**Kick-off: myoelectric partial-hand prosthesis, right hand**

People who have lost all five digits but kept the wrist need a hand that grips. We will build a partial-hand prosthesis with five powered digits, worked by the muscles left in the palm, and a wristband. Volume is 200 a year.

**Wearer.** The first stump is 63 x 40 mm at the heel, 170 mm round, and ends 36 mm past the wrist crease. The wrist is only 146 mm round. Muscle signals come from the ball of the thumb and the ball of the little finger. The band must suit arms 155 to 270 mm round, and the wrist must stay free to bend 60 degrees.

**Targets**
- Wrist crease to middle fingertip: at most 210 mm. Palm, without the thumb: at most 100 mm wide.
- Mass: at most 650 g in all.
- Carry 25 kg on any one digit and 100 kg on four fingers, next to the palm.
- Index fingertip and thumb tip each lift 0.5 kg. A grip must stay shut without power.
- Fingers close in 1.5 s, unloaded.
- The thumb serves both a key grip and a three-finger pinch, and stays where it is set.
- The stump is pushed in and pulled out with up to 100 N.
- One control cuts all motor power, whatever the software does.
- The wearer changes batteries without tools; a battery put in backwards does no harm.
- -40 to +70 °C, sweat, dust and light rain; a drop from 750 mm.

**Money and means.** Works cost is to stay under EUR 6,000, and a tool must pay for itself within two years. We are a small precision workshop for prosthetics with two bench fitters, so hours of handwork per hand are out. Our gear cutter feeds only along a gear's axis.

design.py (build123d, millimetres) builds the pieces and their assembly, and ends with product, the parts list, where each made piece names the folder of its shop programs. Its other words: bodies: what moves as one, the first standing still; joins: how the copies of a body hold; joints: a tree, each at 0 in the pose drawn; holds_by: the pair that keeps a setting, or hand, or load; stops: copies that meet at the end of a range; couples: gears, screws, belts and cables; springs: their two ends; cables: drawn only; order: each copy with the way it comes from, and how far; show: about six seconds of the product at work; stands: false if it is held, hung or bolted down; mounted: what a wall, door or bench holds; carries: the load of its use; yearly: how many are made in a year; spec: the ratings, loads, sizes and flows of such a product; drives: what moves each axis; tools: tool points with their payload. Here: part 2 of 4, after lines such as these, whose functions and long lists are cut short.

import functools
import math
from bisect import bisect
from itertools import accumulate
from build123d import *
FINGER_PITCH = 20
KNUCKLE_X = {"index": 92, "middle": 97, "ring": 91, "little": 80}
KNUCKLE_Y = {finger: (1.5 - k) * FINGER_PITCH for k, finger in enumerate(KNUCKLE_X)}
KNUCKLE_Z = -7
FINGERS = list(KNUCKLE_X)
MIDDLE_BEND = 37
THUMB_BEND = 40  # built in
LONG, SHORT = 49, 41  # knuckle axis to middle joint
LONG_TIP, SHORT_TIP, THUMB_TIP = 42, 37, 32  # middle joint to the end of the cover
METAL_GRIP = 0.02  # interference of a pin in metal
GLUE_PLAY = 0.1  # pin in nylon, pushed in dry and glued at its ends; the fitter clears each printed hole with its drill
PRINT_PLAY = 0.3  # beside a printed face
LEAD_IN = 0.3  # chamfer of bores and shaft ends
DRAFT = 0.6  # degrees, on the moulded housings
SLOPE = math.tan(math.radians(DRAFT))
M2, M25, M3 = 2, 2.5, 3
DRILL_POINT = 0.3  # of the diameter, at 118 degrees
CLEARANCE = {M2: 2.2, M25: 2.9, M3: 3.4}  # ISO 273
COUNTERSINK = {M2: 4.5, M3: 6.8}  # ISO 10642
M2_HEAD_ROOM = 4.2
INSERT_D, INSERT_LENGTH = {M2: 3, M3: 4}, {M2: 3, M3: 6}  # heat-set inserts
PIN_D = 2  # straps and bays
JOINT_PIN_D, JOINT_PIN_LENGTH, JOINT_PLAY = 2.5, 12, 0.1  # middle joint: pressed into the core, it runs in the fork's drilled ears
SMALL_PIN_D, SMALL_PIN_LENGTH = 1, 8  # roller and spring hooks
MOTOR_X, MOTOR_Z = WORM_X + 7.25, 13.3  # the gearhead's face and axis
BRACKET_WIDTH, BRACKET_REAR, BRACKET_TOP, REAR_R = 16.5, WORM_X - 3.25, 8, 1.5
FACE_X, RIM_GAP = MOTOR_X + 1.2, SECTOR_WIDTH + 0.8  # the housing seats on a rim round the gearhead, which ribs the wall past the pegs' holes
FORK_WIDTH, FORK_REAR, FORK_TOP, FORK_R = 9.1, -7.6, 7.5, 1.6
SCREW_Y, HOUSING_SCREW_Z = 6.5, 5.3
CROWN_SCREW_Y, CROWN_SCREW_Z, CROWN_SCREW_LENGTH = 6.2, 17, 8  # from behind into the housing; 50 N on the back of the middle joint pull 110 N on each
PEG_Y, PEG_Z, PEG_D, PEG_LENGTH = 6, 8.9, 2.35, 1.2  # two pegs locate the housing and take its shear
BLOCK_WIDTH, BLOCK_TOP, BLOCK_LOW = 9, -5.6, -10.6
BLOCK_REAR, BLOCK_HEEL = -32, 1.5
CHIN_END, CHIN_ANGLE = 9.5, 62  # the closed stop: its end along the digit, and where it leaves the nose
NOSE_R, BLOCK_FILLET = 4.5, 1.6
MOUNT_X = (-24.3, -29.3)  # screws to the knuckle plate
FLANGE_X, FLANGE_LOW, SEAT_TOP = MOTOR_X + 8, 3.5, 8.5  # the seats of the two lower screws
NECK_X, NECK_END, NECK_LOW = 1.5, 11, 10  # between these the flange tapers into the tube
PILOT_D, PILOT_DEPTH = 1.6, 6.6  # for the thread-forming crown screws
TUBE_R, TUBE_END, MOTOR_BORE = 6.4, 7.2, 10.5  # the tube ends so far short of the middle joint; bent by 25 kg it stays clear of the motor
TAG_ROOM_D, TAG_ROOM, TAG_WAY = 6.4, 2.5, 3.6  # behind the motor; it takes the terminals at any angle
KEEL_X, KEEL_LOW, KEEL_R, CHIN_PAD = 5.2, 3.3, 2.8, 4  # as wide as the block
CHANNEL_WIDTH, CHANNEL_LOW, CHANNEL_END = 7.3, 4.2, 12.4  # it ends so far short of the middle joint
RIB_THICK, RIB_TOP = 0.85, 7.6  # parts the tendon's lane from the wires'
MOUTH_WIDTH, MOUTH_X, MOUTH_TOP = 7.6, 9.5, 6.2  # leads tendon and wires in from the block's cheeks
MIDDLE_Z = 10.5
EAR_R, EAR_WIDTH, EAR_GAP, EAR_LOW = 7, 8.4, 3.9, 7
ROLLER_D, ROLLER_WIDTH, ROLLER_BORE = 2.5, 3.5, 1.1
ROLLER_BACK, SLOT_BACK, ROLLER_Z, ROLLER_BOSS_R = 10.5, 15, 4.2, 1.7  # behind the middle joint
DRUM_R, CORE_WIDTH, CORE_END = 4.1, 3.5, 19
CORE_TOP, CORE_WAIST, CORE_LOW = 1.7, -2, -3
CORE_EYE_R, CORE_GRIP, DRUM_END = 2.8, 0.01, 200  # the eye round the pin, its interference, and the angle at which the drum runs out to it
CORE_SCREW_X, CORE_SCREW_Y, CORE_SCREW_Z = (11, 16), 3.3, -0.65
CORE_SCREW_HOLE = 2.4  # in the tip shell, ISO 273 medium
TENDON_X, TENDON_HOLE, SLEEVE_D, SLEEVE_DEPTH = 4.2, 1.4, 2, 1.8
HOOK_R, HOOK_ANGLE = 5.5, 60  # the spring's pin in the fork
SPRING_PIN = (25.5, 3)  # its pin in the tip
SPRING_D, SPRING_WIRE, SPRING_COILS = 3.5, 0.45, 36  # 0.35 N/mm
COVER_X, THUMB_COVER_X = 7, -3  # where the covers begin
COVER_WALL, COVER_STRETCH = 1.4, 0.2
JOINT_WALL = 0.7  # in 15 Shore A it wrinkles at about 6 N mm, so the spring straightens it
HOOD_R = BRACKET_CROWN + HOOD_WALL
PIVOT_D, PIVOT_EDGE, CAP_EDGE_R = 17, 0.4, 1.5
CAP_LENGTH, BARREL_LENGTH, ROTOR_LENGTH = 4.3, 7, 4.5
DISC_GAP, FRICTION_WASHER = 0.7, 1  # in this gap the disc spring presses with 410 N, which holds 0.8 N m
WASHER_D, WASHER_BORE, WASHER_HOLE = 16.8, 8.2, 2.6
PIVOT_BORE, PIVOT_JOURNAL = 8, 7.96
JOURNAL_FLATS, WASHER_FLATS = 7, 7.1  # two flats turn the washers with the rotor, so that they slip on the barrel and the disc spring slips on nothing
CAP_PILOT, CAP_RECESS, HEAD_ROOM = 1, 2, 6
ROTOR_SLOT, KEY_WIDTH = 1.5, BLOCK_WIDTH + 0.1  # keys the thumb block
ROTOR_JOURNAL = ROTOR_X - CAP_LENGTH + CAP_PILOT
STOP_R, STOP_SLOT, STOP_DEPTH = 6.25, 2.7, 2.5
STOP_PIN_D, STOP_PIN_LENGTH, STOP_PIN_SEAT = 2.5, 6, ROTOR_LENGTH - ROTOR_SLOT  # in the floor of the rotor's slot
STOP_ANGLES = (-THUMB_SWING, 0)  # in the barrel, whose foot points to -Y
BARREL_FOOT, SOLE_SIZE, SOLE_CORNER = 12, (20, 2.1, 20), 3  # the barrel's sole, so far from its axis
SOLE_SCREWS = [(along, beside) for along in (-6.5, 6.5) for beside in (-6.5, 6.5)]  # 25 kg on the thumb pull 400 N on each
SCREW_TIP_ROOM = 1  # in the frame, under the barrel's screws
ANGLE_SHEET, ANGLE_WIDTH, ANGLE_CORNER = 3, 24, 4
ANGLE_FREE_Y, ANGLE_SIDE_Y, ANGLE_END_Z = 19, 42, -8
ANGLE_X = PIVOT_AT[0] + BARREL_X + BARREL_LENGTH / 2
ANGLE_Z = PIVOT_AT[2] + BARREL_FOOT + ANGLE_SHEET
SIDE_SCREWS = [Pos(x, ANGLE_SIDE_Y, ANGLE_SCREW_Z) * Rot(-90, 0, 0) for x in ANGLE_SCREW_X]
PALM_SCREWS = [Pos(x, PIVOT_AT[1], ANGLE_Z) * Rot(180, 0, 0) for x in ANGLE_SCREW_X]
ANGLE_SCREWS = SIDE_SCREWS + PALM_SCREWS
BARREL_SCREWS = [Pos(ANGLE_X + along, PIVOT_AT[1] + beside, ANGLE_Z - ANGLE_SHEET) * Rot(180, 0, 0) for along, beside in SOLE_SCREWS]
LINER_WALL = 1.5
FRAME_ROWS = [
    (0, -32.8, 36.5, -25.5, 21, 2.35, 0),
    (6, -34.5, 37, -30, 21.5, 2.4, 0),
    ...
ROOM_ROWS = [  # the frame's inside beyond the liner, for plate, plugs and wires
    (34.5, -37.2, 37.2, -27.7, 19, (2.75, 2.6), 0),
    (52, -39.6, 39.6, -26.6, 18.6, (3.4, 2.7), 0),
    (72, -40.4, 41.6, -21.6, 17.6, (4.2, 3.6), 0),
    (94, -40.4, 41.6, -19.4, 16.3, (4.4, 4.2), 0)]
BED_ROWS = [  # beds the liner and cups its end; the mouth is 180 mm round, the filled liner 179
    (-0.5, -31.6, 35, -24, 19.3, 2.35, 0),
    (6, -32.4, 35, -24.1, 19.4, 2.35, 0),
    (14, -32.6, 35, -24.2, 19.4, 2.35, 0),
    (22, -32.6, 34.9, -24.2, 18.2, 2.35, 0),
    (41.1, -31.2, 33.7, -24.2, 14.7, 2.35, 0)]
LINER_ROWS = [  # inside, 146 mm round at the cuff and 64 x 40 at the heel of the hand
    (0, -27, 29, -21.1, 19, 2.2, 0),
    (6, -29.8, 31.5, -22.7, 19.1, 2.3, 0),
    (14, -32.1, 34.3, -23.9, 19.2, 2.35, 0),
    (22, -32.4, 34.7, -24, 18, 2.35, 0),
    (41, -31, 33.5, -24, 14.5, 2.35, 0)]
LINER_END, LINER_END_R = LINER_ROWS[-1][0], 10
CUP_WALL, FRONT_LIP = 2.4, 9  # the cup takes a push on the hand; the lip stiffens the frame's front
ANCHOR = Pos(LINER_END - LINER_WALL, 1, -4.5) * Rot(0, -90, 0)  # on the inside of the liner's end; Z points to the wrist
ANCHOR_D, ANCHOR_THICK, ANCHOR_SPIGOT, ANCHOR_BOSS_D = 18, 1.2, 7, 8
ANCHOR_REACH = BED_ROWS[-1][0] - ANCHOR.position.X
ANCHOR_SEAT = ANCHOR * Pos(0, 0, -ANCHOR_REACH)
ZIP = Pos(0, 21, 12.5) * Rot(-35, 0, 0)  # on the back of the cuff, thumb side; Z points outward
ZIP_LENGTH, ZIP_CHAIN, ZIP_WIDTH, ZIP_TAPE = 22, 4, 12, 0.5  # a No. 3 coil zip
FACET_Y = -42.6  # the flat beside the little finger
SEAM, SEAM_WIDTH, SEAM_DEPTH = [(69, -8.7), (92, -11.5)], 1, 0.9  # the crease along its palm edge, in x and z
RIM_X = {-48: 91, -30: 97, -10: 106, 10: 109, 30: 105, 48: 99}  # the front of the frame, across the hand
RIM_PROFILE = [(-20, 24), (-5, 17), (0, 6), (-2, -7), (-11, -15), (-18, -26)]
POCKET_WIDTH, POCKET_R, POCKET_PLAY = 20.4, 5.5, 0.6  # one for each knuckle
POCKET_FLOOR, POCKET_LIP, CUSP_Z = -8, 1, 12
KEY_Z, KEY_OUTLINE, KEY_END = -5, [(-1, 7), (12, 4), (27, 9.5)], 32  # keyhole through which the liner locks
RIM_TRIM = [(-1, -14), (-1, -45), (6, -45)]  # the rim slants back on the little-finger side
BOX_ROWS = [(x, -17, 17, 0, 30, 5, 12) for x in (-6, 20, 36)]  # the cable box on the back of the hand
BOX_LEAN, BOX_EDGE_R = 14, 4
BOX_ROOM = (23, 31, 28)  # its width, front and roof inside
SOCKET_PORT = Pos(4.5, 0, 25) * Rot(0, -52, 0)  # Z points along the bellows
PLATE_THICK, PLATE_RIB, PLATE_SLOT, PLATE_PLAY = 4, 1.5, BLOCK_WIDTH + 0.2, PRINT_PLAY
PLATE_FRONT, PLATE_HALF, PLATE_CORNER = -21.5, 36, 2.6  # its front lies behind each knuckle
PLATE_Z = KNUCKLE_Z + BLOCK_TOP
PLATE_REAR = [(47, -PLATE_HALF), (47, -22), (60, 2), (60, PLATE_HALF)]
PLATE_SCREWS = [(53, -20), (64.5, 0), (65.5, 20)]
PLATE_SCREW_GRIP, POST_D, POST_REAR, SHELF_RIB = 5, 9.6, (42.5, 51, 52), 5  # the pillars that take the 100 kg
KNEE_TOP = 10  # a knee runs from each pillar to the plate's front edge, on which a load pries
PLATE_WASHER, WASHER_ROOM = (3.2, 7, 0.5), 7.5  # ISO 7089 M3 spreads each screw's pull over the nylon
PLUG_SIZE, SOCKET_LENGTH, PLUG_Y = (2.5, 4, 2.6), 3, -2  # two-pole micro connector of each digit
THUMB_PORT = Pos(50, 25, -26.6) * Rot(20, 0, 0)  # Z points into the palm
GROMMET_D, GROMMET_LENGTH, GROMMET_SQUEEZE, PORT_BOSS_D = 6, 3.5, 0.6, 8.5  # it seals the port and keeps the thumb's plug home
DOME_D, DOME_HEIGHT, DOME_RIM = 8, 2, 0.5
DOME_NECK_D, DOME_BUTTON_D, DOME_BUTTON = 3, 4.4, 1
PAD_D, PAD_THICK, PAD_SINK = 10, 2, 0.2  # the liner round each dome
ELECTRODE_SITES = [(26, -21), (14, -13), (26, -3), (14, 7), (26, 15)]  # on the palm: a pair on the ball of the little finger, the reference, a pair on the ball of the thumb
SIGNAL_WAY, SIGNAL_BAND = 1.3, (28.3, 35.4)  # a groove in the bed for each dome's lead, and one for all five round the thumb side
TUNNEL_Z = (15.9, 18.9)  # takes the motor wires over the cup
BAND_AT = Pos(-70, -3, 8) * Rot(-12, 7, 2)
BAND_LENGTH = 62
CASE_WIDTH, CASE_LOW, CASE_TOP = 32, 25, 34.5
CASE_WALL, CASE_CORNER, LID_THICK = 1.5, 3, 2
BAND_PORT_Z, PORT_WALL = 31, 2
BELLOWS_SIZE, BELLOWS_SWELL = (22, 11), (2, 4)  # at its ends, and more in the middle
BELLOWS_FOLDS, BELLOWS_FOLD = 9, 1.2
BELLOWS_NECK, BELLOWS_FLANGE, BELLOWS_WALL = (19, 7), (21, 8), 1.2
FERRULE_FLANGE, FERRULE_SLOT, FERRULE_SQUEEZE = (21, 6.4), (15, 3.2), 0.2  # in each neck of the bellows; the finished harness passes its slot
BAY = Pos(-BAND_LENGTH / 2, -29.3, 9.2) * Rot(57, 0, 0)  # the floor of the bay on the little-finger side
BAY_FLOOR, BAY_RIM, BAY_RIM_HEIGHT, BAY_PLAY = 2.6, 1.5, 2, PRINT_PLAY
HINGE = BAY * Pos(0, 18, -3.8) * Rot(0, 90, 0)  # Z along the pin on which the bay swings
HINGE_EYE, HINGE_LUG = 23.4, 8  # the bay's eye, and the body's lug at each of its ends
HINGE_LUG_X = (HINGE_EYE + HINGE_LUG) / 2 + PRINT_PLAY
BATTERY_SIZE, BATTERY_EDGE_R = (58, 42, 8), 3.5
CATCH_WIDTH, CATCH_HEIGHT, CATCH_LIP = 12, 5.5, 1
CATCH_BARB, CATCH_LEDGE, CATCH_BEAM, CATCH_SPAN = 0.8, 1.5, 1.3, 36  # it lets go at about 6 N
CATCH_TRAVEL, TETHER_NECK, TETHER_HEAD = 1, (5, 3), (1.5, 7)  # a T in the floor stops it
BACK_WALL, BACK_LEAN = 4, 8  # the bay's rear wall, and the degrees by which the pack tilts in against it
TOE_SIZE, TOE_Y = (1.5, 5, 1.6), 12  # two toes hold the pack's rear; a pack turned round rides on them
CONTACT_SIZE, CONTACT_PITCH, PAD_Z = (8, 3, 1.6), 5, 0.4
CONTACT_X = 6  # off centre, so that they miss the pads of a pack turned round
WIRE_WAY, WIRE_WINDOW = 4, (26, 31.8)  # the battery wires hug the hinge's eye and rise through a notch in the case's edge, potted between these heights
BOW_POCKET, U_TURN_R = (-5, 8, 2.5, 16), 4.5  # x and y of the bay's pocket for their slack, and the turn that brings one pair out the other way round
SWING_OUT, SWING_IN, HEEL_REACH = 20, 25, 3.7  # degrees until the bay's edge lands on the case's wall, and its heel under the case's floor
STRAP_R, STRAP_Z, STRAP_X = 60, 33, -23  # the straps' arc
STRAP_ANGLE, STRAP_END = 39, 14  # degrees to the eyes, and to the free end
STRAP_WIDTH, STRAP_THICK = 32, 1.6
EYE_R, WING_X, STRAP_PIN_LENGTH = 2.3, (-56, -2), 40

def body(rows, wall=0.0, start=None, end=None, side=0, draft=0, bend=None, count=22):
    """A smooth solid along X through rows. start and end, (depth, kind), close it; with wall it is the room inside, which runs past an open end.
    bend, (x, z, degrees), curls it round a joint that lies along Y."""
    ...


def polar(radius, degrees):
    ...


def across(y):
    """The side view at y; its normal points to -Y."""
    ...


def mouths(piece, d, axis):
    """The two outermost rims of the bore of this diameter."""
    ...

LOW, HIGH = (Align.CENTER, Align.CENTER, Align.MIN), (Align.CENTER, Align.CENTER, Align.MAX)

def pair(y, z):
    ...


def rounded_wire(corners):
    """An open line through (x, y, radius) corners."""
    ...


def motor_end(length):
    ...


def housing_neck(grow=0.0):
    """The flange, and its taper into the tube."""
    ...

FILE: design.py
def housing_blank(length):
    """The outside: a flange that tapers into the tube, a keel under both, and the fork of the middle joint."""
    end, roller, hook = length - TUBE_END, (length - ROLLER_BACK, ROLLER_Z), polar(HOOK_R, HOOK_ANGLE)
    neck = housing_neck()
    with BuildPart() as blank:
        add(neck)
        with Locations((MOTOR_X, 0, FLANGE_LOW)):
            Box(FLANGE_X - MOTOR_X, BRACKET_WIDTH, SEAT_TOP - FLANGE_LOW, align=(Align.MIN, Align.CENTER, Align.MIN))
        with Locations((FLANGE_X, 0, 0)):  # way for the lower screws' heads
            Box(NECK_END, BRACKET_WIDTH, HOUSING_SCREW_Z + M2_HEAD_ROOM / 2, align=(Align.MIN, Align.CENTER, Align.MIN), mode=Mode.SUBTRACT)
        split(bisect_by=Plane.YZ.offset(FACE_X), keep=Keep.TOP)
        with Locations(Plane.YZ.offset(FACE_X)), Locations(*pair(PEG_Y, PEG_Z)):
            Cylinder(PEG_D / 2, PEG_LENGTH, align=HIGH)
        chamfer(blank.edges().group_by(Axis.X)[0], LEAD_IN)
        with BuildSketch(Plane.YZ):
            with Locations((0, MOTOR_Z)):
                Circle(TUBE_R)
            with Locations((0, KEEL_LOW)):
                RectangleRounded(BLOCK_WIDTH, MOTOR_Z - KEEL_LOW, KEEL_R, align=(Align.CENTER, Align.MIN))
        extrude(amount=end)
        with Locations((KEEL_X, 0, KEEL_LOW)):  # lands on the block's chin
            Box(CHIN_END - KEEL_X, BLOCK_WIDTH, CHIN_PAD, align=(Align.MIN, Align.CENTER, Align.MIN))
        with BuildSketch(Plane.XZ):
            with Locations((length, MIDDLE_Z)):
                Circle(EAR_R)
            Polygon((roller[0], ROLLER_Z), (end + 0.4, ROLLER_Z), (end + 0.4, EAR_LOW), (length, EAR_LOW), (length, MIDDLE_Z + EAR_R - 0.1), (roller[0], MIDDLE_Z + EAR_R), align=None)
            with Locations(roller):
                Circle(ROLLER_BOSS_R)
        extrude(amount=EAR_WIDTH / 2, both=True)
        with BuildSketch(Plane.XZ):  # room for the tip when it is curled
            Polygon((end - 2.5, KEEL_LOW - 1), (end + 0.4, KEEL_LOW - 1), (end + 0.4, EAR_LOW), align=None)
        extrude(amount=TUBE_R, both=True, mode=Mode.SUBTRACT)
        with Locations(Plane.XZ), Locations(roller, (length + hook[0], MIDDLE_Z + hook[1])):
            Hole((SMALL_PIN_D + GLUE_PLAY) / 2)
    return blank.part


def housing_core(length):
    """The room that opens to the rear: for the motor, the block's cheeks, the tendon's and the wires' lanes, and the four screws."""
    rear, rib_end = Plane.YZ.offset(MOTOR_X), length - SLOT_BACK
    with BuildPart() as core:
        with BuildSketch(rear), Locations((0, MOTOR_Z)):
            Circle(MOTOR_BORE / 2 - 0.15)
        extrude(amount=motor_end(length) - MOTOR_X, taper=DRAFT)
        with Locations(Plane.YZ.offset(motor_end(length))), Locations((0, MOTOR_Z)):
            Cylinder(TAG_ROOM_D / 2, TAG_ROOM, align=LOW)
        with BuildSketch(rear), Locations((0, CHANNEL_LOW)):
            RectangleRounded(CHANNEL_WIDTH, MOTOR_Z - CHANNEL_LOW, KEEL_R - 1, align=(Align.CENTER, Align.MIN))
        extrude(amount=length - CHANNEL_END - MOTOR_X, taper=DRAFT)
        with BuildSketch(Plane.YZ.offset(length - CHANNEL_END)), Locations((0, CHANNEL_LOW + 0.8)):  # the tendon goes on to the roller, the wires to the terminals
            Rectangle(TAG_WAY, MOTOR_Z - CHANNEL_LOW, align=(Align.CENTER, Align.MIN))
        extrude(amount=motor_end(length) + TAG_ROOM - length + CHANNEL_END, taper=DRAFT)
        with BuildSketch(rear):
            RectangleRounded(FORK_WIDTH + PRINT_PLAY, MOUTH_TOP + 0.1, 0.8, align=(Align.CENTER, Align.MIN))
        extrude(amount=KEEL_X - MOTOR_X, taper=DRAFT)
        for x, width, rise in ((KEEL_X, MOUTH_WIDTH, 0.2), (MOUTH_X, CHANNEL_WIDTH - 2.5, 0.5)):
            with BuildSketch(Plane.YZ.offset(x)), Locations((0, (CHANNEL_LOW + MOUTH_TOP) / 2)):
                Rectangle(width, MOUTH_TOP - CHANNEL_LOW - 2 * rise)
        loft()
        with BuildSketch(Plane.YZ.offset(KEEL_X)):
            Rectangle(RIB_THICK, RIB_TOP, align=(Align.CENTER, Align.MIN))
        extrude(amount=rib_end - KEEL_X, taper=-DRAFT, mode=Mode.SUBTRACT)
        with Locations(rear):
            with Locations(*pair(SCREW_Y, HOUSING_SCREW_Z)):
                Cylinder(CLEARANCE[M2] / 2, FLANGE_X - MOTOR_X, align=LOW)
            with Locations(*pair(CROWN_SCREW_Y, CROWN_SCREW_Z)):
                Cylinder(PILOT_D / 2, PILOT_DEPTH, align=LOW)
    return core.part


def housing_slot(length):
    """The room that opens to the front: for roller, tendon, tip core and spring."""
    start, back, front, roof = length - SLOT_BACK, length - DRUM_R - 0.5, length + 2 * EAR_R, MIDDLE_Z - 2
    with BuildPart() as slot:
        with BuildSketch(Plane.XZ):
            Polygon((start, 0), (front, 0), (front, 2 * MOTOR_Z), (back, 2 * MOTOR_Z), (back, roof + SLOPE * (back - start)), (start, roof), align=None)
        extrude(amount=EAR_GAP, both=True)
        with BuildSketch():
            half = [(x, EAR_GAP / 2 + SLOPE * (x - length)) for x in (start, front)]
            Polygon(*((x, -y) for x, y in half), *half[::-1], align=None)
        extrude(amount=2 * MOTOR_Z, mode=Mode.INTERSECT)
    return slot.part


def housing(length):
    """Moulded in glass-filled nylon; the motor's bore and the middle joint's are drilled afterwards."""
    blank, core, slot = housing_blank(length), housing_core(length), housing_slot(length)
    with BuildPart() as shell:
        add(blank)
        add([core, slot], mode=Mode.SUBTRACT)
        with BuildSketch(Plane.XZ), Locations((0, MOTOR_Z)):
            Polygon((MOTOR_X, 0), (motor_end(length) + DRILL_POINT * MOTOR_BORE, 0), (motor_end(length), MOTOR_BORE / 2), (MOTOR_X, MOTOR_BORE / 2), align=None)
        revolve(axis=Axis((0, 0, MOTOR_Z), (1, 0, 0)), mode=Mode.SUBTRACT)
        with Locations(Plane.XZ), Locations((length, MIDDLE_Z)):
            Hole((JOINT_PIN_D + JOINT_PLAY) / 2)
    return shell.part


def make_long_housing():
    return housing(LONG)


def make_short_housing():
    return housing(SHORT)


def make_tendon_roller():
    with BuildPart() as roller:
        Cylinder(ROLLER_D / 2, ROLLER_WIDTH)
        Hole(ROLLER_BORE / 2)
    return roller.part


CORE_OUTLINE = [(math.sqrt(DRUM_R ** 2 - CORE_WAIST ** 2), CORE_WAIST, 0), (6, CORE_WAIST, BLOCK_FILLET), (8, CORE_LOW, 1), (CORE_END, CORE_LOW, 2), (CORE_END, CORE_TOP, 2),
                (math.sqrt((CORE_EYE_R + BLOCK_FILLET) ** 2 - (CORE_TOP + BLOCK_FILLET) ** 2), CORE_TOP, 0)]


def make_tip_core():
    """The drum that the tendon pulls, the eye over which the spring bends, and the tang for the tip shell. The joint's pin is pressed into it, and turns dry in the fork."""
    tang, rise = rounded_wire(CORE_OUTLINE), math.degrees(math.atan2(CORE_TOP + BLOCK_FILLET, CORE_OUTLINE[-1][0]))
    with BuildPart() as core:
        with BuildSketch(Plane.XZ):
            with BuildLine():
                add(tang)
                eye = ThreePointArc(*(polar(CORE_EYE_R, a) for a in (rise, 90, DRUM_END - math.degrees(math.acos(CORE_EYE_R / DRUM_R)))))
                drum = ThreePointArc(polar(DRUM_R, DRUM_END), (0, -DRUM_R), CORE_OUTLINE[0][:2])
                TangentArc(CORE_OUTLINE[-1][:2], eye @ 0, tangent=(-1, 0))
                Line(eye @ 1, drum @ 0)
            make_face()
        extrude(amount=CORE_WIDTH / 2, both=True)
        with Locations(Plane.XZ):
            Hole((JOINT_PIN_D - CORE_GRIP) / 2)
            with Locations(*((x, CORE_SCREW_Z) for x in CORE_SCREW_X)):
                Hole(M2 / 2)
        chamfer(mouths(core, JOINT_PIN_D - CORE_GRIP, Axis.Y), LEAD_IN)
        with Locations((TENDON_X, 0, CORE_TOP)):  # the tendon's sleeve sits in the counterbore
            CounterBoreHole(TENDON_HOLE / 2, SLEEVE_D / 2, SLEEVE_DEPTH)
    return core.part


def tip_rows(length):
    """The tip shell from the middle joint on: it tapers, swells at the last knuckle and droops to the pad."""
    end = length - COVER_WALL
    if length == THUMB_TIP:
        return [(1, -6.7, 6.7, -6.4, 6.4, 4), (9, -6.8, 6.8, -5.8, 6.2, 3), (19, -7, 7, -5.6, 4.8, 2.5), (end, -6.8, 6.8, -5.5, 3, 2.3)]
    return [(1, -6.7, 6.7, -6.4, 6.4, 4), (9, -6.4, 6.4, -5.2, 6.3, 3), (length - 20, -5.6, 5.6, -4.8, 5.7, 2.6), (length - 14, -5.8, 5.8, -5.6, 6, 2.6),
            (length - 9.5, -5.9, 5.9, -7.3, 3.4, 2.4), (end, -5.8, 5.8, -9, 1.5, 2.2)]


def tip_body(length):
    """Two cheeks that straddle the housing's fork."""
    with BuildPart() as tip:
        add(body([(-6.4, *tip_rows(length)[0][1:]), *tip_rows(length)], start=(6.4, "y"), end=(5.5, "dome"), count=30))
        with Locations(Plane.XZ):
            Cylinder(EAR_R + 0.3, EAR_WIDTH + 0.5, mode=Mode.SUBTRACT)
    return tip.part


def tip_shell(length):
    with BuildPart() as tip:
        add(tip_body(length))
        with Locations((0, -CORE_WIDTH / 2, CORE_LOW - PRINT_PLAY)):  # slot for the core; the screws draw it onto the near wall
            Box(CORE_END + PRINT_PLAY, CORE_WIDTH + PRINT_PLAY, 2 * EAR_R, align=Align.MIN, mode=Mode.SUBTRACT)
        with Locations((0, 0, SPRING_PIN[1] - SPRING_D / 2 - 0.2)):  # and for the spring
            Box(SPRING_PIN[0] + 1.8, CORE_WIDTH + 2 * PRINT_PLAY, EAR_R, align=(Align.MIN, Align.CENTER, Align.MIN), mode=Mode.SUBTRACT)
        with BuildSketch(Plane.XZ):  # clears the root of the fork when curled
            Polygon((0, CORE_LOW), (0, -EAR_R), (EAR_R + 0.5, -EAR_R), (EAR_R - 0.5, CORE_LOW), align=None)
        extrude(amount=EAR_WIDTH / 2 + 0.25, both=True, mode=Mode.SUBTRACT)
        with Locations(Plane.XZ):
            Hole((JOINT_PIN_D + PRINT_PLAY) / 2)
            with Locations(SPRING_PIN):
                Hole((SMALL_PIN_D + GLUE_PLAY) / 2)
        with Locations(across(-CORE_SCREW_Y)), Locations(*((x, CORE_SCREW_Z) for x in CORE_SCREW_X)):
            Cylinder(M2_HEAD_ROOM / 2, EAR_R, align=LOW, mode=Mode.SUBTRACT)
            Cylinder(CORE_SCREW_HOLE / 2, 7, align=HIGH, mode=Mode.SUBTRACT)
    return tip.part


def make_long_tip():
    return tip_shell(LONG_TIP)


def make_short_tip():
    return tip_shell(SHORT_TIP)


def make_thumb_tip():
    """Its tongue fills the fork and is bonded there at the fixed bend that two pins set."""
    with BuildPart() as tip:
        add(tip_body(THUMB_TIP))
        with BuildSketch(Plane.XZ):
            Circle(4.2)
            Polygon((0, -4), (9, -4), (9, 5), *(polar(EAR_R, HOOK_ANGLE + THUMB_BEND + a) for a in (-36, -18, 0, 18)), (-3.6, 1.5), align=None)
        extrude(amount=EAR_GAP / 2 - 0.1, both=True)
        with Locations(Plane.XZ):
            Hole((JOINT_PIN_D + GLUE_PLAY) / 2)
            with Locations(polar(HOOK_R, HOOK_ANGLE + THUMB_BEND)):
                Hole((SMALL_PIN_D + GLUE_PLAY) / 2)
    return tip.part


def cover_bodies(segment, length):
    """Outside and core of a digit's cover; the core is a little smaller than the digit, so that the cover grips."""
    thumb = length == THUMB_TIP
    start, bend = THUMB_COVER_X if thumb else COVER_X, (segment, MIDDLE_Z, THUMB_BEND if thumb else MIDDLE_BEND)
    tip = lambda grow: [(segment + x + grow * (x == length - COVER_WALL), y0 - grow, y1 + grow, MIDDLE_Z + z0 - grow, MIDDLE_Z + z1 + grow, n) for x, y0, y1, z0, z1, n in tip_rows(length)[1:]]
    tube = (-TUBE_R + COVER_STRETCH, TUBE_R - COVER_STRETCH, KEEL_LOW, MOTOR_Z + TUBE_R - COVER_STRETCH, (2, 2.7), MOTOR_Z)
    mouth = [(x, -9.6, 9.6, 1.5, 21.3, 4.4) for x in (start, NECK_X + 1)] if thumb else [(start, -9, 9, 2, 20.8, 2.5)]
    outer = [*mouth, (COVER_X + 10 - 3 * thumb, -8.2, 8.2, 1.9, 20.8, 2.3), (segment - 19, -8.3, 8.3, 1.8, 20.8, 2.3),
             (segment - 10, -8.8, 8.8, 1.1, 20.9, 2.6), (segment, -9, 9, 1.6, 20, 3), *tip(COVER_WALL)]
    thin = lambda x, y0, y1, z0, z1, n: (x, y0 + JOINT_WALL, y1 - JOINT_WALL, z0 + JOINT_WALL, z1 - JOINT_WALL, n)
    joint = [(segment - 10.5, -7, 7, 2.4, 19.6, (2.3, 3), 11.5), (segment, -7.2, 7.2, 3.2, 18.2, 3.6)] if thumb else [
        thin(segment - 15, -8.4, 8.4, 1.6, 20.8, 2.4), thin(*outer[3]), thin(*outer[4]), thin(segment + 5, -8.2, 8.2, 3.1, 18.8, 3)]
    inner = [(start - 1, *tube), (segment - 20, *tube), *joint, *tip(-COVER_STRETCH)]
    return [body(rows, end=(depth, "dome"), bend=bend, count=40) for rows, depth in ((outer, 5.5 + COVER_WALL), (inner, 5.5))]


def mouth_relief(length):
    """Each cover is notched for the block's chin and widened for the housing's neck. The thumb's also reaches over the flange, and is cut back underneath."""
    neck = housing_neck(-COVER_STRETCH / 2)
    with BuildPart() as relief:
        add(neck)
        if length == THUMB_TIP:
            with BuildSketch(Plane.XZ):
                Polygon((MOTOR_X, 0), (13, 0), (THUMB_COVER_X - 0.5, 16), (MOTOR_X, 16), align=None)
            extrude(amount=12, both=True)
            with Locations(Plane.YZ), Locations(*pair(SCREW_Y, HOUSING_SCREW_Z)):
                Cylinder(M2, FLANGE_X + M2, align=LOW)
        else:
            split(bisect_by=Plane.YZ.offset(KEEL_X - 1), keep=Keep.TOP)
        with Locations((KEEL_X - 1, 0, 0)):
            Box(CHIN_END + 3 - KEEL_X, BLOCK_WIDTH + 0.6, KEEL_LOW + CHIN_PAD, align=(Align.MIN, Align.CENTER, Align.MIN))
    return relief.part


def digit_cover(segment, length):
    outside, core = cover_bodies(segment, length)
    with BuildPart() as cover:
        add(outside)
        add(core, mode=Mode.SUBTRACT)
        add(mouth_relief(length), mode=Mode.SUBTRACT)
    return cover.part


def make_long_cover():
    return digit_cover(LONG, LONG_TIP)


def make_ring_cover():
    return digit_cover(SHORT, LONG_TIP)


def make_little_cover():
    return digit_cover(SHORT, SHORT_TIP)


def make_thumb_cover():
    return digit_cover(SHORT, THUMB_TIP)


SPRING_HOOKS = [Vector(polar(HOOK_R, HOOK_ANGLE + MIDDLE_BEND)), Vector(SPRING_PIN)]  # x and z in the tip
SPRING_FITTED = round((SPRING_HOOKS[1] - SPRING_HOOKS[0]).length - SMALL_PIN_D, 2)


def make_return_spring():
    with BuildPart() as spring:
        Cylinder(SPRING_D / 2, SPRING_FITTED, align=LOW)
        Hole(SPRING_D / 2 - SPRING_WIRE)
    return spring.part


# ================================================================ thumb pivot; each piece has its axis along Z
STOP_PATH = Edge.make_circle(STOP_R, start_angle=STOP_ANGLES[0] + 1, end_angle=STOP_ANGLES[1] - 1)


def stop_slot():
    """Its ends stop the thumb's rotation."""
    with BuildSketch() as slot:
        SlotArc(STOP_PATH, STOP_SLOT)
    return slot.sketch


def make_pivot_barrel():
    """Stands on a sole that reaches under rotor and cap."""
    sole = across(-BARREL_FOOT).location * Pos(0, BARREL_LENGTH / 2)
    with BuildPart() as barrel:
        with BuildSketch():
            Circle(PIVOT_D / 2)
            half = [polar(PIVOT_D / 2, 9), (SOLE_SIZE[0] / 2, SOLE_SIZE[1] - BARREL_FOOT), (SOLE_SIZE[0] / 2, -BARREL_FOOT)]
            Polygon(*((-x, y) for x, y in half), *half[::-1], align=None)
        extrude(amount=BARREL_LENGTH)
        with BuildSketch(sole):
            RectangleRounded(SOLE_SIZE[0], SOLE_SIZE[2], SOLE_CORNER)
            with Locations(*((beside, along) for along, beside in SOLE_SCREWS)):
                Circle(CLEARANCE[M3] / 2, mode=Mode.SUBTRACT)
        extrude(amount=-SOLE_SIZE[1])
        Hole(PIVOT_BORE / 2)
        chamfer(mouths(barrel, PIVOT_BORE, Axis.Z), LEAD_IN)
        extrude(Pos(0, 0, BARREL_LENGTH) * stop_slot(), amount=STOP_DEPTH, dir=(0, 0, -1), mode=Mode.SUBTRACT)
    return barrel.part


def make_pivot_rotor():
    """The back of its flange lies at z = 0."""
    rim, journal, bore = PIVOT_D / 2, PIVOT_JOURNAL / 2, CLEARANCE[M3] / 2
    with BuildPart() as rotor:
        with BuildSketch(Plane.XZ):
            Polygon((bore, -ROTOR_JOURNAL), (journal - LEAD_IN, -ROTOR_JOURNAL), (journal, LEAD_IN - ROTOR_JOURNAL), (journal, 0), (rim - PIVOT_EDGE, 0), (rim, PIVOT_EDGE),
                    (rim, ROTOR_LENGTH - PIVOT_EDGE), (rim - PIVOT_EDGE, ROTOR_LENGTH), (bore, ROTOR_LENGTH), align=None)
        revolve(axis=Axis.Z)
        with Locations((0, 0, ROTOR_LENGTH - ROTOR_SLOT)):  # keys the thumb block
            Box(PIVOT_D + 1, KEY_WIDTH, ROTOR_LENGTH, align=LOW, mode=Mode.SUBTRACT)
        with PolarLocations(JOURNAL_FLATS / 2, 2, start_angle=90):  # key the friction washers
            Box(PIVOT_JOURNAL, PIVOT_JOURNAL, ROTOR_JOURNAL, align=(Align.MIN, Align.CENTER, Align.MAX), mode=Mode.SUBTRACT)
        with Locations((STOP_R, 0)):
            Hole((STOP_PIN_D - METAL_GRIP) / 2)
    return rotor.part


def make_pivot_cap():
    with BuildPart() as cap:
        Cylinder(PIVOT_D / 2, CAP_LENGTH, align=LOW)
        fillet(cap.edges().sort_by(Axis.Z)[0], CAP_EDGE_R)
        chamfer(cap.edges().sort_by(Axis.Z)[-1], PIVOT_EDGE)
        Hole(CLEARANCE[M3] / 2)
        Cylinder(HEAD_ROOM / 2, CAP_RECESS, align=LOW, mode=Mode.SUBTRACT)
        with Locations((0, 0, CAP_LENGTH)):
            Cylinder(PIVOT_BORE / 2, CAP_PILOT, align=HIGH, mode=Mode.SUBTRACT)
    return cap.part


def make_friction_washer():
    with BuildPart() as washer:
        Cylinder(WASHER_D / 2, FRICTION_WASHER, align=LOW)
        with BuildSketch():
            Circle(WASHER_BORE / 2)
            Rectangle(WASHER_D, WASHER_FLATS, mode=Mode.INTERSECT)
        extrude(amount=FRICTION_WASHER, mode=Mode.SUBTRACT)
        with Locations((STOP_R, 0)):
            Hole(WASHER_HOLE / 2)
    return washer.part


def make_thumb_plate():
    """The angle that carries the pivot, in hand coordinates."""
    with BuildPart() as plate:
        with BuildSketch(Plane.YZ.offset(ANGLE_X)) as outline:
            out_y, out_z = ANGLE_SIDE_Y + ANGLE_SHEET, ANGLE_Z - ANGLE_SHEET
            Polygon((ANGLE_FREE_Y, out_z), (out_y, out_z), (out_y, ANGLE_END_Z), (ANGLE_SIDE_Y, ANGLE_END_Z), (ANGLE_SIDE_Y, ANGLE_Z), (ANGLE_FREE_Y, ANGLE_Z), align=None)
            fillet(outline.vertices().sort_by_distance((ANGLE_SIDE_Y, ANGLE_Z))[0], ANGLE_SHEET)
            fillet(outline.vertices().sort_by_distance((out_y, out_z))[0], 2 * ANGLE_SHEET)
        extrude(amount=ANGLE_WIDTH / 2, both=True)
        fillet(plate.edges().filter_by(Axis.Z).group_by(Axis.Y)[0] + plate.edges().filter_by(Axis.Y).group_by(Axis.Z)[-1], ANGLE_CORNER)
        with Locations(*BARREL_SCREWS):
            Hole(M3 / 2, ANGLE_SHEET)
        with Locations(*PALM_SCREWS), Locations((0, 0, ANGLE_SHEET)):
            CounterSinkHole(CLEARANCE[M3] / 2, COUNTERSINK[M3] / 2, ANGLE_SHEET, 90)
        with Locations(*SIDE_SCREWS):
            Cylinder(CLEARANCE[M3] / 2, ANGLE_SHEET, align=LOW, mode=Mode.SUBTRACT)
    return plate.part


# ================================================================ frame and liner, in hand coordinates
def plate_corners():
    """Corners (x, y, radius) of the knuckle plate: its front steps with the knuckles."""
    front, order = [], FINGERS[::-1]
    for a, b in zip(order, order[1:]):
        y = (KNUCKLE_Y[a] + KNUCKLE_Y[b]) / 2
        step = abs(KNUCKLE_X[a] - KNUCKLE_X[b])
        lean = max(8 - step, 2) * (1 if KNUCKLE_X[b] > KNUCKLE_X[a] else -1)
        front += [(KNUCKLE_X[a] + PLATE_FRONT, y + min(lean, 0) + (lean < 0) - (lean > 0), PLATE_CORNER), (KNUCKLE_X[b] + PLATE_FRONT, y + max(lean, 0) + (lean < 0) - (lean > 0) + 1, PLATE_CORNER)]
    first, last = (KNUCKLE_X[order[0]] + PLATE_FRONT, -PLATE_HALF, 1.5), (KNUCKLE_X[order[-1]] + PLATE_FRONT, PLATE_HALF, 1.5)
    return [first, *front, last, *((x, y, PLATE_CORNER) for x, y in PLATE_REAR[::-1])]


def make_knuckle_plate():
    corners = plate_corners()
    with BuildPart() as plate:
        with BuildSketch(Plane.XY.offset(PLATE_Z - PLATE_RIB)):
            with BuildLine():
                FilletPolyline([c[:2] for c in corners], radius=[c[2] for c in corners], close=True)
            make_face()
        extrude(amount=PLATE_THICK + PLATE_RIB, dir=(0, 0, 1))
        with Locations(*((KNUCKLE_X[f], KNUCKLE_Y[f], PLATE_Z) for f in FINGERS)):
            Box(-4 * BLOCK_REAR, PLATE_SLOT, 2 * PLATE_RIB, align=HIGH, mode=Mode.SUBTRACT)
            with Locations(*((x, 0) for x in MOUNT_X)):
                Hole(CLEARANCE[M25] / 2)
        with Locations(*PLATE_SCREWS):
            Hole(M3 / 2)
    return plate.part


def rim_trim():
    with BuildPart() as trim:
        with BuildSketch():
            Polygon(*RIM_TRIM, align=None)
        extrude(amount=40, both=True)
    return trim.part


def zip_prism(width, length):
    """Through the wall along the zip, from the rim to a round end."""
    with BuildPart() as prism:
        with BuildSketch(ZIP * Pos(0, 0, -6)):
            SlotOverall(2 * length, width)
        extrude(amount=22)
    return prism.part


@functools.cache
def frame_skin():
    with BuildPart() as skin:
        add(body(FRAME_ROWS))
        add(rim_trim(), mode=Mode.SUBTRACT)
    return skin.part


@functools.cache
def liner_skin():
    return body(LINER_ROWS, end=(LINER_END_R, "flat"))


def on_palm(x, y):
    """A dome's place in the liner's palm wall; Z points out through the wall."""
    spot, out = liner_skin().find_intersection_points(Axis((x, y, ANGLE_Z - 10), (0, 0, 1)))[0]
    return Plane(spot - out * (PAD_THICK + PAD_SINK), x_dir=Vector(0, 1, 0).cross(-out), z_dir=out).location

ELECTRODES = [on_palm(*site) for site in ELECTRODE_SITES]


def keyhole(grow=0.0):
    """The prism of the window in the little-finger edge."""
    upper = [(x + grow * (x > 20), KEY_Z + z + grow) for x, z in KEY_OUTLINE]
    lower = [(x, 2 * KEY_Z - z) for x, z in upper]
    with BuildPart() as prism:
        with BuildSketch(across(-20)) as outline:
            with BuildLine():
                Spline(upper)
                Spline(lower)
                ThreePointArc(upper[-1], (KEY_END + grow, KEY_Z), lower[-1])
                Line(upper[0], lower[0])
            make_face()
            fillet(outline.vertices().group_by(Axis.X)[-1], 1.5)
        extrude(amount=30, dir=(0, -1, 0))
    return prism.part


def port_outline(size):
    with BuildSketch() as outline:
        RectangleRounded(size[1], size[0], 0.45 * size[1])
    return outline.sketch


def make_frame():
    with BuildPart() as box:
        add(body(BOX_ROWS, end=(BOX_EDGE_R, "flat"), side=1, draft=BOX_LEAN))
        split(bisect_by=Plane(SOCKET_PORT), keep=Keep.BOTTOM)
        split(bisect_by=Plane.YZ.offset(1), keep=Keep.TOP)
    with BuildPart() as duct:
        with BuildSketch(Plane.YZ.offset(2.5)):
            with Locations((0, BOX_ROOM[2])):
                RectangleRounded(BOX_ROOM[0], 16, 4, align=(Align.CENTER, Align.MAX))
        extrude(amount=BOX_ROOM[1] - 2.5)
        split(bisect_by=Plane(SOCKET_PORT).offset(-PORT_WALL), keep=Keep.BOTTOM)
        for low, end in ((TUNNEL_Z[0] - 4, SIGNAL_BAND[1]), (TUNNEL_Z[0], LINER_END)):
            with Locations((SIGNAL_BAND[0], 0, low)):
                Box(end - SIGNAL_BAND[0], BOX_ROOM[0] - 2, TUNNEL_Z[1] - low, align=(Align.MIN, Align.CENTER, Align.MIN))
    bed, band_floor, cup = (body(BED_ROWS, -grow, end=(LINER_END_R, "flat")) for grow in (0, SIGNAL_WAY - 0.2, CUP_WALL))
    with BuildPart() as band:
        with BuildSketch(Plane.YZ.offset(SIGNAL_BAND[0])):
            first = ELECTRODE_SITES[0][1] - 1.5
            Polygon((first, -30), (40, -30), (40, 30), (0, 30), (0, 0), (first, -10), align=None)
        extrude(amount=SIGNAL_BAND[1] - SIGNAL_BAND[0])
        add(band_floor, mode=Mode.INTERSECT)
    with BuildPart() as front:
        for y, x in RIM_X.items():
            with BuildSketch(across(y)):
                with BuildLine():
                    rim = Spline([(x + dx, z) for dx, z in RIM_PROFILE])
                    Polyline(rim @ 0, (130, 50), (130, -50), rim @ 1)
                make_face()
        loft()
    with BuildPart() as room:
        add(body(ROOM_ROWS))
        for wall in (cup, Pos(-FRONT_LIP, 0, 0) * front.part):
            add(wall, mode=Mode.SUBTRACT)
        with BuildSketch():  # pillars from back to palm, notched for the plate
            for (x, y), rear in zip(PLATE_SCREWS, POST_REAR):
                with Locations(((x + POST_D / 2 + rear) / 2, y)):
                    SlotOverall(x + POST_D / 2 - rear, POST_D)
        extrude(amount=30, both=True, mode=Mode.SUBTRACT)
        for x, y in PLATE_SCREWS:  # their knees, which the pockets trim
            toe, sole = max(KNUCKLE_X[f] for f in FINGERS if abs(KNUCKLE_Y[f] - y) < FINGER_PITCH) + PLATE_FRONT, PLATE_Z + PLATE_THICK
            with BuildSketch(across(y)):
                Polygon((x, sole), (toe, sole), (toe, sole + PLATE_SCREW_GRIP), (x, KNEE_TOP), align=None)
            extrude(amount=POST_D / 2, both=True, mode=Mode.SUBTRACT)
        with Locations(*((x, y, PLATE_Z) for x, y in PLATE_SCREWS)):  # a rib runs on from each, under the plate
            Box(50, SHELF_RIB, 20, align=(Align.MIN, Align.CENTER, Align.MAX), mode=Mode.SUBTRACT)
        with Locations(ANCHOR):  # the anchor's boss props the cup on the middle pillar
            Cylinder(ANCHOR_BOSS_D / 2, POST_REAR[1] + POST_D / 2 - ANCHOR.position.X, align=HIGH, mode=Mode.SUBTRACT)
        with Locations(THUMB_PORT):  # boss for the thumb's grommet, plug and socket
            Cylinder(PORT_BOSS_D / 2, GROMMET_LENGTH + PLUG_SIZE[0] + SOCKET_LENGTH, align=LOW, mode=Mode.SUBTRACT)
    with BuildPart() as pad:  # carries the thumb plate
        with Locations((ANGLE_X, ANGLE_SIDE_Y, ANGLE_Z)):
            Box(ANGLE_WIDTH + 3, 26, 23, align=(Align.CENTER, Align.MAX, Align.MIN))
        fillet(pad.edges(), ANGLE_SHEET + 0.5)
    neck, key = SOCKET_PORT * port_outline(BELLOWS_NECK), keyhole()
    with BuildPart() as frame:
        add(frame_skin())
        add(front.part, mode=Mode.SUBTRACT)
        split(bisect_by=across(FACET_Y), keep=Keep.BOTTOM)
        add([box.part, pad.part])
        with Locations((ANGLE_X, ANGLE_FREE_Y - 0.5, ANGLE_Z)):
            Box(ANGLE_WIDTH + 1, 30, 10, align=(Align.CENTER, Align.MIN, Align.MAX), mode=Mode.SUBTRACT)
        for cut in (bed, band.part, room.part, duct.part, key, zip_prism(ZIP_WIDTH + 1, ZIP_LENGTH + 5)):
            add(cut, mode=Mode.SUBTRACT)
        extrude(neck, amount=PORT_WALL + 0.5, both=True, mode=Mode.SUBTRACT)
        with BuildSketch(across(FACET_Y)):
            SlotArc(Edge.make_line(*SEAM), SEAM_WIDTH)
        extrude(amount=SEAM_DEPTH, both=True, mode=Mode.SUBTRACT)
        for finger in FINGERS:
            x, y = KNUCKLE_X[finger], KNUCKLE_Y[finger]
            with BuildSketch(Plane.YZ.offset(x - HOOD_R - POCKET_PLAY)) as pocket:
                with Locations((y, KNUCKLE_Z + POCKET_FLOOR)):
                    Rectangle(POCKET_WIDTH, HOOD_R + POCKET_PLAY - POCKET_FLOOR, align=(Align.CENTER, Align.MIN))
                fillet(pocket.vertices().group_by(Axis.Y)[-1], POCKET_R)
                fillet(pocket.vertices().group_by(Axis.Y)[0], 3)
            extrude(amount=3 * HOOD_R, mode=Mode.SUBTRACT)
            with Locations((x, y, KNUCKLE_Z)):
                with Locations((POCKET_LIP, 0)):  # the closed finger passes here
                    Box(2 * HOOD_R, POCKET_WIDTH, HOOD_R, align=(Align.MIN, Align.CENTER, Align.MAX), mode=Mode.SUBTRACT)
                with Locations((BLOCK_REAR - 8, 0, BLOCK_LOW - PLATE_PLAY)):
                    Box(-2 * BLOCK_REAR, BLOCK_WIDTH + 0.6, BLOCK_TOP - BLOCK_LOW + 2, align=(Align.MIN, Align.CENTER, Align.MIN), mode=Mode.SUBTRACT)
        with Locations((KNUCKLE_X["little"], 0)):  # blunts the cusps between the pockets
            Box(2 * HOOD_R, 3 * FINGER_PITCH, CUSP_Z, align=(Align.MIN, Align.CENTER, Align.MIN), mode=Mode.SUBTRACT)
        with BuildSketch(Plane.XY.offset(PLATE_Z - PLATE_RIB - PLATE_PLAY)):  # the plate slides in from the front
            Polygon(*((x - PLATE_PLAY, y + math.copysign(PLATE_PLAY, y)) for x, y in PLATE_REAR), (120, PLATE_HALF + PLATE_PLAY), (120, -PLATE_HALF - PLATE_PLAY), align=None)
        extrude(amount=PLATE_THICK + PLATE_RIB + PLATE_PLAY, dir=(0, 0, 1), mode=Mode.SUBTRACT)
        with Locations(*((x, y, PLATE_Z + PLATE_THICK + PLATE_SCREW_GRIP) for x, y in PLATE_SCREWS)):
            Cylinder(CLEARANCE[M3] / 2, PLATE_SCREW_GRIP + 1, align=HIGH, mode=Mode.SUBTRACT)
            Cylinder(WASHER_ROOM / 2, 30, align=LOW, mode=Mode.SUBTRACT)
        with Locations(*ANGLE_SCREWS, ANCHOR_SEAT):  # for M3 heat-set inserts
            Cylinder(INSERT_D[M3] / 2, INSERT_LENGTH[M3] + 0.5, align=HIGH, mode=Mode.SUBTRACT)
        with Locations(ANCHOR_SEAT):
            Cylinder(ANCHOR_BOSS_D / 2, ANCHOR_REACH, align=LOW, mode=Mode.SUBTRACT)
        with Locations(*BARREL_SCREWS):
            Cylinder(CLEARANCE[M3] / 2, ANGLE_SHEET + SCREW_TIP_ROOM, align=HIGH, mode=Mode.SUBTRACT)
        with Locations(THUMB_PORT):
            Cylinder((GROMMET_D - GROMMET_SQUEEZE) / 2, 2 * GROMMET_LENGTH, mode=Mode.SUBTRACT)
            Box(PLUG_SIZE[2] + PRINT_PLAY, PLUG_SIZE[1] + PRINT_PLAY, 3 * GROMMET_LENGTH, align=LOW, mode=Mode.SUBTRACT)
        for place, (x, _) in zip(ELECTRODES, ELECTRODE_SITES):  # each button bears on the floor of a pocket, which holds its dome to the skin
            with Locations(place):
                Cylinder(DOME_BUTTON_D / 2 + 0.5, PAD_THICK + DOME_BUTTON, align=LOW, mode=Mode.SUBTRACT)
                with Locations((DOME_NECK_D / 2, 0)):
                    Box(SIGNAL_BAND[0] - x, SIGNAL_WAY, PAD_THICK + SIGNAL_WAY, align=(Align.MIN, Align.CENTER, Align.MIN), mode=Mode.SUBTRACT)
    return frame.part


@functools.cache
def liner_bodies():
    """Outside of the liner with its key, and the room for the wearer's hand with the electrodes' pads."""
    key, skin = frame_skin() & keyhole(-0.1), liner_skin()
    with BuildPart() as outside:
        add(skin)
        add(rim_trim(), mode=Mode.SUBTRACT)
        add(key)
        with Locations(*ELECTRODES), Locations((0, 0, PAD_THICK)):
            Cylinder(DOME_BUTTON_D / 2 + 0.5, PAD_THICK, align=LOW, mode=Mode.SUBTRACT)
    with BuildPart() as room:
        add(body(LINER_ROWS, LINER_WALL, end=(LINER_END_R, "flat")))
        with Locations(*ELECTRODES):
            Cylinder(PAD_D / 2 + 0.5, PAD_THICK + 1, align=LOW, mode=Mode.SUBTRACT)
            Cylinder(PAD_D / 2, 2 * DOME_HEIGHT, align=HIGH)
            Cylinder(DOME_NECK_D / 2, PAD_THICK, align=LOW)
        with Locations(ANCHOR * Pos(0, 0, 1)):
            Cylinder(ANCHOR_SPIGOT / 2, LINER_WALL + 1, align=HIGH)
        add(skin & zip_prism(ZIP_CHAIN, ZIP_LENGTH))
    return outside.part, room.part


def make_liner():
    """With its zip shut, the cuff holds behind the heel of the hand."""
    outside, room = liner_bodies()
    with BuildPart() as liner:
        add(outside)
        add(room, mode=Mode.SUBTRACT)
    return liner.part


def make_liner_anchor():
    """Holds the liner's end in the cup; its spigot bears on the insert."""
    with BuildPart() as anchor:
        Cylinder(ANCHOR_D / 2, ANCHOR_THICK, align=LOW)
        chamfer(anchor.edges().filter_by(GeomType.CIRCLE), LEAD_IN)
        Cylinder(ANCHOR_SPIGOT / 2, ANCHOR_REACH, align=HIGH)
        with Locations((0, 0, ANCHOR_THICK)):
            CounterSinkHole(CLEARANCE[M3] / 2, COUNTERSINK[M3] / 2, counter_sink_angle=90)
    return anchor.part


def make_electrode_dome():
    """Buttons through the liner; its lead is soldered to the button."""
    rim, neck, button = DOME_D / 2, DOME_NECK_D / 2, DOME_BUTTON_D / 2
    with BuildPart() as dome:
        with BuildSketch(Plane.XZ):
            with BuildLine():
                Polyline((rim, -DOME_RIM), (rim, 0), (neck, 0), (neck, PAD_THICK), (button, PAD_THICK), (button, PAD_THICK + 0.3),
                                (neck, PAD_THICK + DOME_BUTTON), (0, PAD_THICK + DOME_BUTTON), (0, -DOME_HEIGHT))
                TangentArc((0, -DOME_HEIGHT), (rim, -DOME_RIM), tangent=(1, 0))
            make_face()
        revolve(axis=Axis.Z)
    return dome.part


# ================================================================ bellows, in hand coordinates
BAND_PORT = BAND_AT * Pos(0, 0, BAND_PORT_Z) * Rot(0, -90, 0)  # Z points into the band


def along_bellows(t):
    """The section's place at share t of the way from the frame to the band."""
    a, b = Plane(SOCKET_PORT), Plane(BAND_PORT)
    path = Edge.make_bezier(a.origin, a.origin + a.z_dir * 20, b.origin - b.z_dir * 26, b.origin)
    ahead, wide = path.tangent_at(t), a.y_dir * (1 - t) + b.y_dir * t
    return Plane(path.position_at(t), x_dir=wide.cross(ahead), z_dir=ahead).location


def bellows_body(wall):
    """The outside at wall 0, else the bore."""
    shrunk = lambda size, by: port_outline([v - 2 * by for v in size]).face()
    count, folds = 4 * BELLOWS_FOLDS, []
    for k in range(bool(wall), count + 1 - bool(wall)):
        swell = math.sin(math.pi * (k / count) ** 0.7)
        ripple = BELLOWS_FOLD * swell * math.cos(math.pi * k / 2)
        folds.append(along_bellows(k / count) * shrunk([v + swell * more + ripple for v, more in zip(BELLOWS_SIZE, BELLOWS_SWELL)], wall).outer_wire())
    neck, flange = shrunk(BELLOWS_NECK, wall), shrunk(BELLOWS_FLANGE, 0)
    with BuildPart() as bellows:
        add(Solid.make_loft(folds))
        for port in (SOCKET_PORT * Rot(180, 0, 0), BAND_PORT):
            extrude(port * Pos(0, 0, -3 if wall else -1) * neck, amount=PORT_WALL + (5 if wall else 1.5), dir=Plane(port).z_dir)
            if not wall:
                extrude(port * Pos(0, 0, PORT_WALL) * flange, amount=BELLOWS_WALL, dir=Plane(port).z_dir)
    return bellows.part


def make_bellows():
    with BuildPart() as bellows:
        add(bellows_body(0))
        add(bellows_body(BELLOWS_WALL), mode=Mode.SUBTRACT)
    return bellows.part


def make_bellows_ferrule():
    """Spreads a neck of the bellows and catches behind the port's wall; the wires are potted in its slot, which relieves the plugs."""
    tube = port_outline([v - 2 * (BELLOWS_WALL - FERRULE_SQUEEZE) for v in BELLOWS_NECK])
    flange, slot, length = port_outline(FERRULE_FLANGE), port_outline(FERRULE_SLOT), PORT_WALL + BELLOWS_WALL
    with BuildPart() as ferrule:
        extrude(tube, amount=length)
        chamfer(ferrule.edges().group_by(Axis.Z)[0], LEAD_IN)
        extrude(Pos(0, 0, length) * flange, amount=1)
        extrude(slot, amount=length + 1, mode=Mode.SUBTRACT)
    return ferrule.part


# ================================================================ wristband
def on_strap(radius, degrees):
    """y and z of a point on the straps' arc; positive angles lie on the thumb side."""
    y, down = polar(radius, 90 - degrees)
    return y, STRAP_Z - down


def strap_place(radius, degrees):
    """Z points away from the arm."""
    return Pos(STRAP_X, *on_strap(radius, degrees)) * Rot(180 + degrees, 0, 0)


def make_little_side_bay():
    """A tray with a rear wall, a sprung catch and a pocket for the contacts, between the hinge's eye and the strap's wing."""
    length, width, height = BATTERY_SIZE
    end, outer, hook, ledge = length / 2 + BAY_PLAY, BAND_LENGTH / 2, length / 2 - CATCH_BARB, CATCH_LEDGE + PRINT_PLAY
    beam, neck = outer - CATCH_BEAM, outer - CATCH_BEAM - TETHER_NECK[0]
    catch = [(beam, 0), (outer, 0), (outer, BAY_RIM_HEIGHT), (outer + CATCH_LIP, CATCH_HEIGHT - 1), (outer + CATCH_LIP, CATCH_HEIGHT), (outer - 1, CATCH_HEIGHT),
             (hook, ledge + 0.6), (hook, ledge), (beam, ledge)]
    with BuildPart() as back:
        with BuildSketch(Plane.YZ.offset(-end)) as face:
            Rectangle(width, height, align=(Align.CENTER, Align.MIN))
            fillet(face.vertices().group_by(Axis.Y)[-1], BATTERY_EDGE_R)
        extrude(amount=-BACK_WALL)
        fillet([e for e in back.faces().sort_by(Axis.X)[0].edges() if e.center().Z > 0.1], 1.8)
        with BuildSketch(Plane.XZ):
            Polygon((-end, 0), (-end, height), (-end - height * math.tan(math.radians(BACK_LEAN)), height), align=None)
        extrude(amount=width, both=True, mode=Mode.SUBTRACT)
        with Locations(*((-end - 1, side * TOE_Y, ledge) for side in (1, -1))):
            Box(1 + BAY_PLAY + TOE_SIZE[0], *TOE_SIZE[1:], align=(Align.MIN, Align.CENTER, Align.MIN))
    with BuildPart() as tray:
        with BuildSketch(Plane.XY.offset(-BAY_FLOOR)):
            with Locations((outer, 0)):
                RectangleRounded(outer + end + BACK_WALL, width + 2 * (BAY_PLAY + BAY_RIM), 3.5, align=(Align.MAX, Align.CENTER))
        extrude(amount=BAY_FLOOR + BAY_RIM_HEIGHT)
        with BuildSketch():
            with Locations((beam, 0)):
                RectangleRounded(beam + end + BAY_PLAY, width + 2 * BAY_PLAY, 0.8, align=(Align.MAX, Align.CENTER))
        extrude(amount=BAY_RIM_HEIGHT, mode=Mode.SUBTRACT)
        add(back.part)
        with Locations((0, width / 2 - 0.2)):  # no rim beside the case
            Box(2 * length, width, BAY_RIM_HEIGHT, align=(Align.CENTER, Align.MIN, Align.MIN), mode=Mode.SUBTRACT)
        with Locations((0, width / 2 - 3)):  # here the wires pass onto the hinge's eye
            Box(WIRE_WAY, width, 2 * BAY_FLOOR, align=(Align.CENTER, Align.MIN, Align.CENTER), mode=Mode.SUBTRACT)
        with BuildSketch():  # frees the catch's beam, and makes room for its T
            with Locations((beam, 0)):
                Rectangle(1, CATCH_SPAN, align=(Align.MAX, Align.CENTER))
                Rectangle(TETHER_NECK[0], TETHER_NECK[1] + 1, align=(Align.MAX, Align.CENTER))
            with Locations((neck + CATCH_TRAVEL, 0)):
                Rectangle(TETHER_HEAD[0] + CATCH_TRAVEL + 0.5, TETHER_HEAD[1] + 1, align=(Align.MAX, Align.CENTER))
        extrude(amount=-BAY_FLOOR, mode=Mode.SUBTRACT)
        with BuildSketch(Plane.XY.offset(-BAY_FLOOR)):
            with Locations((neck, 0)):
                Rectangle(*TETHER_NECK, align=(Align.MIN, Align.CENTER))
                Rectangle(*TETHER_HEAD, align=(Align.MAX, Align.CENTER))
        extrude(amount=BAY_FLOOR - 1)
        with BuildSketch(Plane.XZ):
            Polygon(*catch, align=None)
        extrude(amount=CATCH_WIDTH / 2, both=True)
    eye, corner = on_strap(STRAP_R, -STRAP_ANGLE), [(BAY * Pos(0, -width / 2 + dy, z)).position for dy, z in ((0, -0.3), (1.5, -BAY_FLOOR + 0.3))]
    with BuildPart() as bay:
        add(BAY * tray.part)
        split(bisect_by=Plane(HINGE * Rot(0, 0, SWING_OUT) * HINGE.inverse() * across(-CASE_WIDTH / 2).location), keep=Keep.TOP)  # the face that stops its swing
        with BuildSketch(Plane.YZ.offset(WING_X[0])):
            with Locations(eye):
                Circle(EYE_R)
            Polygon((corner[0].Y, corner[0].Z), (eye[0] - EYE_R + 0.1, eye[1]), (eye[0] + EYE_R - 0.1, eye[1]), (corner[1].Y, corner[1].Z), align=None)
        extrude(amount=WING_X[1] - WING_X[0])
        with Locations(Plane.YZ), Locations(eye):
            with Locations((0, 0, STRAP_X)):
                Cylinder(EYE_R + 0.5, STRAP_WIDTH + 2 * PRINT_PLAY, mode=Mode.SUBTRACT)
            with Locations((0, 0, STRAP_X - STRAP_PIN_LENGTH / 2)):
                Cylinder((PIN_D + GLUE_PLAY) / 2, BAND_LENGTH, align=LOW, mode=Mode.SUBTRACT)
        with BuildSketch(Pos(HINGE.position) * Rot(-SWING_IN, 0, 0) * Plane.YZ.offset(WIRE_WAY / 2).location):  # the heel, clear of wires and bungs
            rise = CASE_LOW - HINGE.position.Z
            Polygon((0, 0), polar(EYE_R - 0.1, -30), (HEEL_REACH, rise - 1), (HEEL_REACH, rise), (1, rise), align=None)
        extrude(amount=(HINGE_EYE - WIRE_WAY) / 2)
        with Locations(HINGE):
            Cylinder(EYE_R, HINGE_EYE)
            with Locations(*((0, 0, end * HINGE_LUG_X) for end in (1, -1))):
                Cylinder(EYE_R + PRINT_PLAY, HINGE_LUG + 2 * PRINT_PLAY, mode=Mode.SUBTRACT)
            Cylinder(PIN_D / 2 + 0.1, HINGE_EYE, mode=Mode.SUBTRACT)
        with BuildSketch(BAY):  # for the contacts and their wires
            with Locations((CONTACT_X, 0)):
                Rectangle(CONTACT_SIZE[0] + PRINT_PLAY, CONTACT_SIZE[1] + PRINT_PLAY)
            x0, x1, y0, y1 = BOW_POCKET
            with Locations((x0, y0)):
                RectangleRounded(x1 - x0, y1 - y0, 3, align=Align.MIN)
            with Locations((CONTACT_X, -y0), (CONTACT_X - 2 * U_TURN_R, -y0), (0, y1 - 1)):
                Rectangle(WIRE_WAY, 9, align=(Align.CENTER, Align.MIN))
            SlotArc(Pos(CONTACT_X - U_TURN_R, -y0) * Edge.make_circle(U_TURN_R, start_angle=180, end_angle=360), WIRE_WAY)
        extrude(amount=-CONTACT_SIZE[2], mode=Mode.SUBTRACT)
    return bay.part


def make_thumb_side_bay():
    with BuildPart() as bay:
        add(mirror(make_little_side_bay(), Plane.XZ, mode=Mode.PRIVATE))
    return bay.part


HINGE_AT = [(side * HINGE.position.Y, HINGE.position.Z) for side in (1, -1)]
WIRE_WINDOWS = [Pos(-BAND_LENGTH / 2, side * (CASE_WALL - CASE_WIDTH) / 2, WIRE_WINDOW[1]) for side in (1, -1)]  # sealed with silicone round the wires
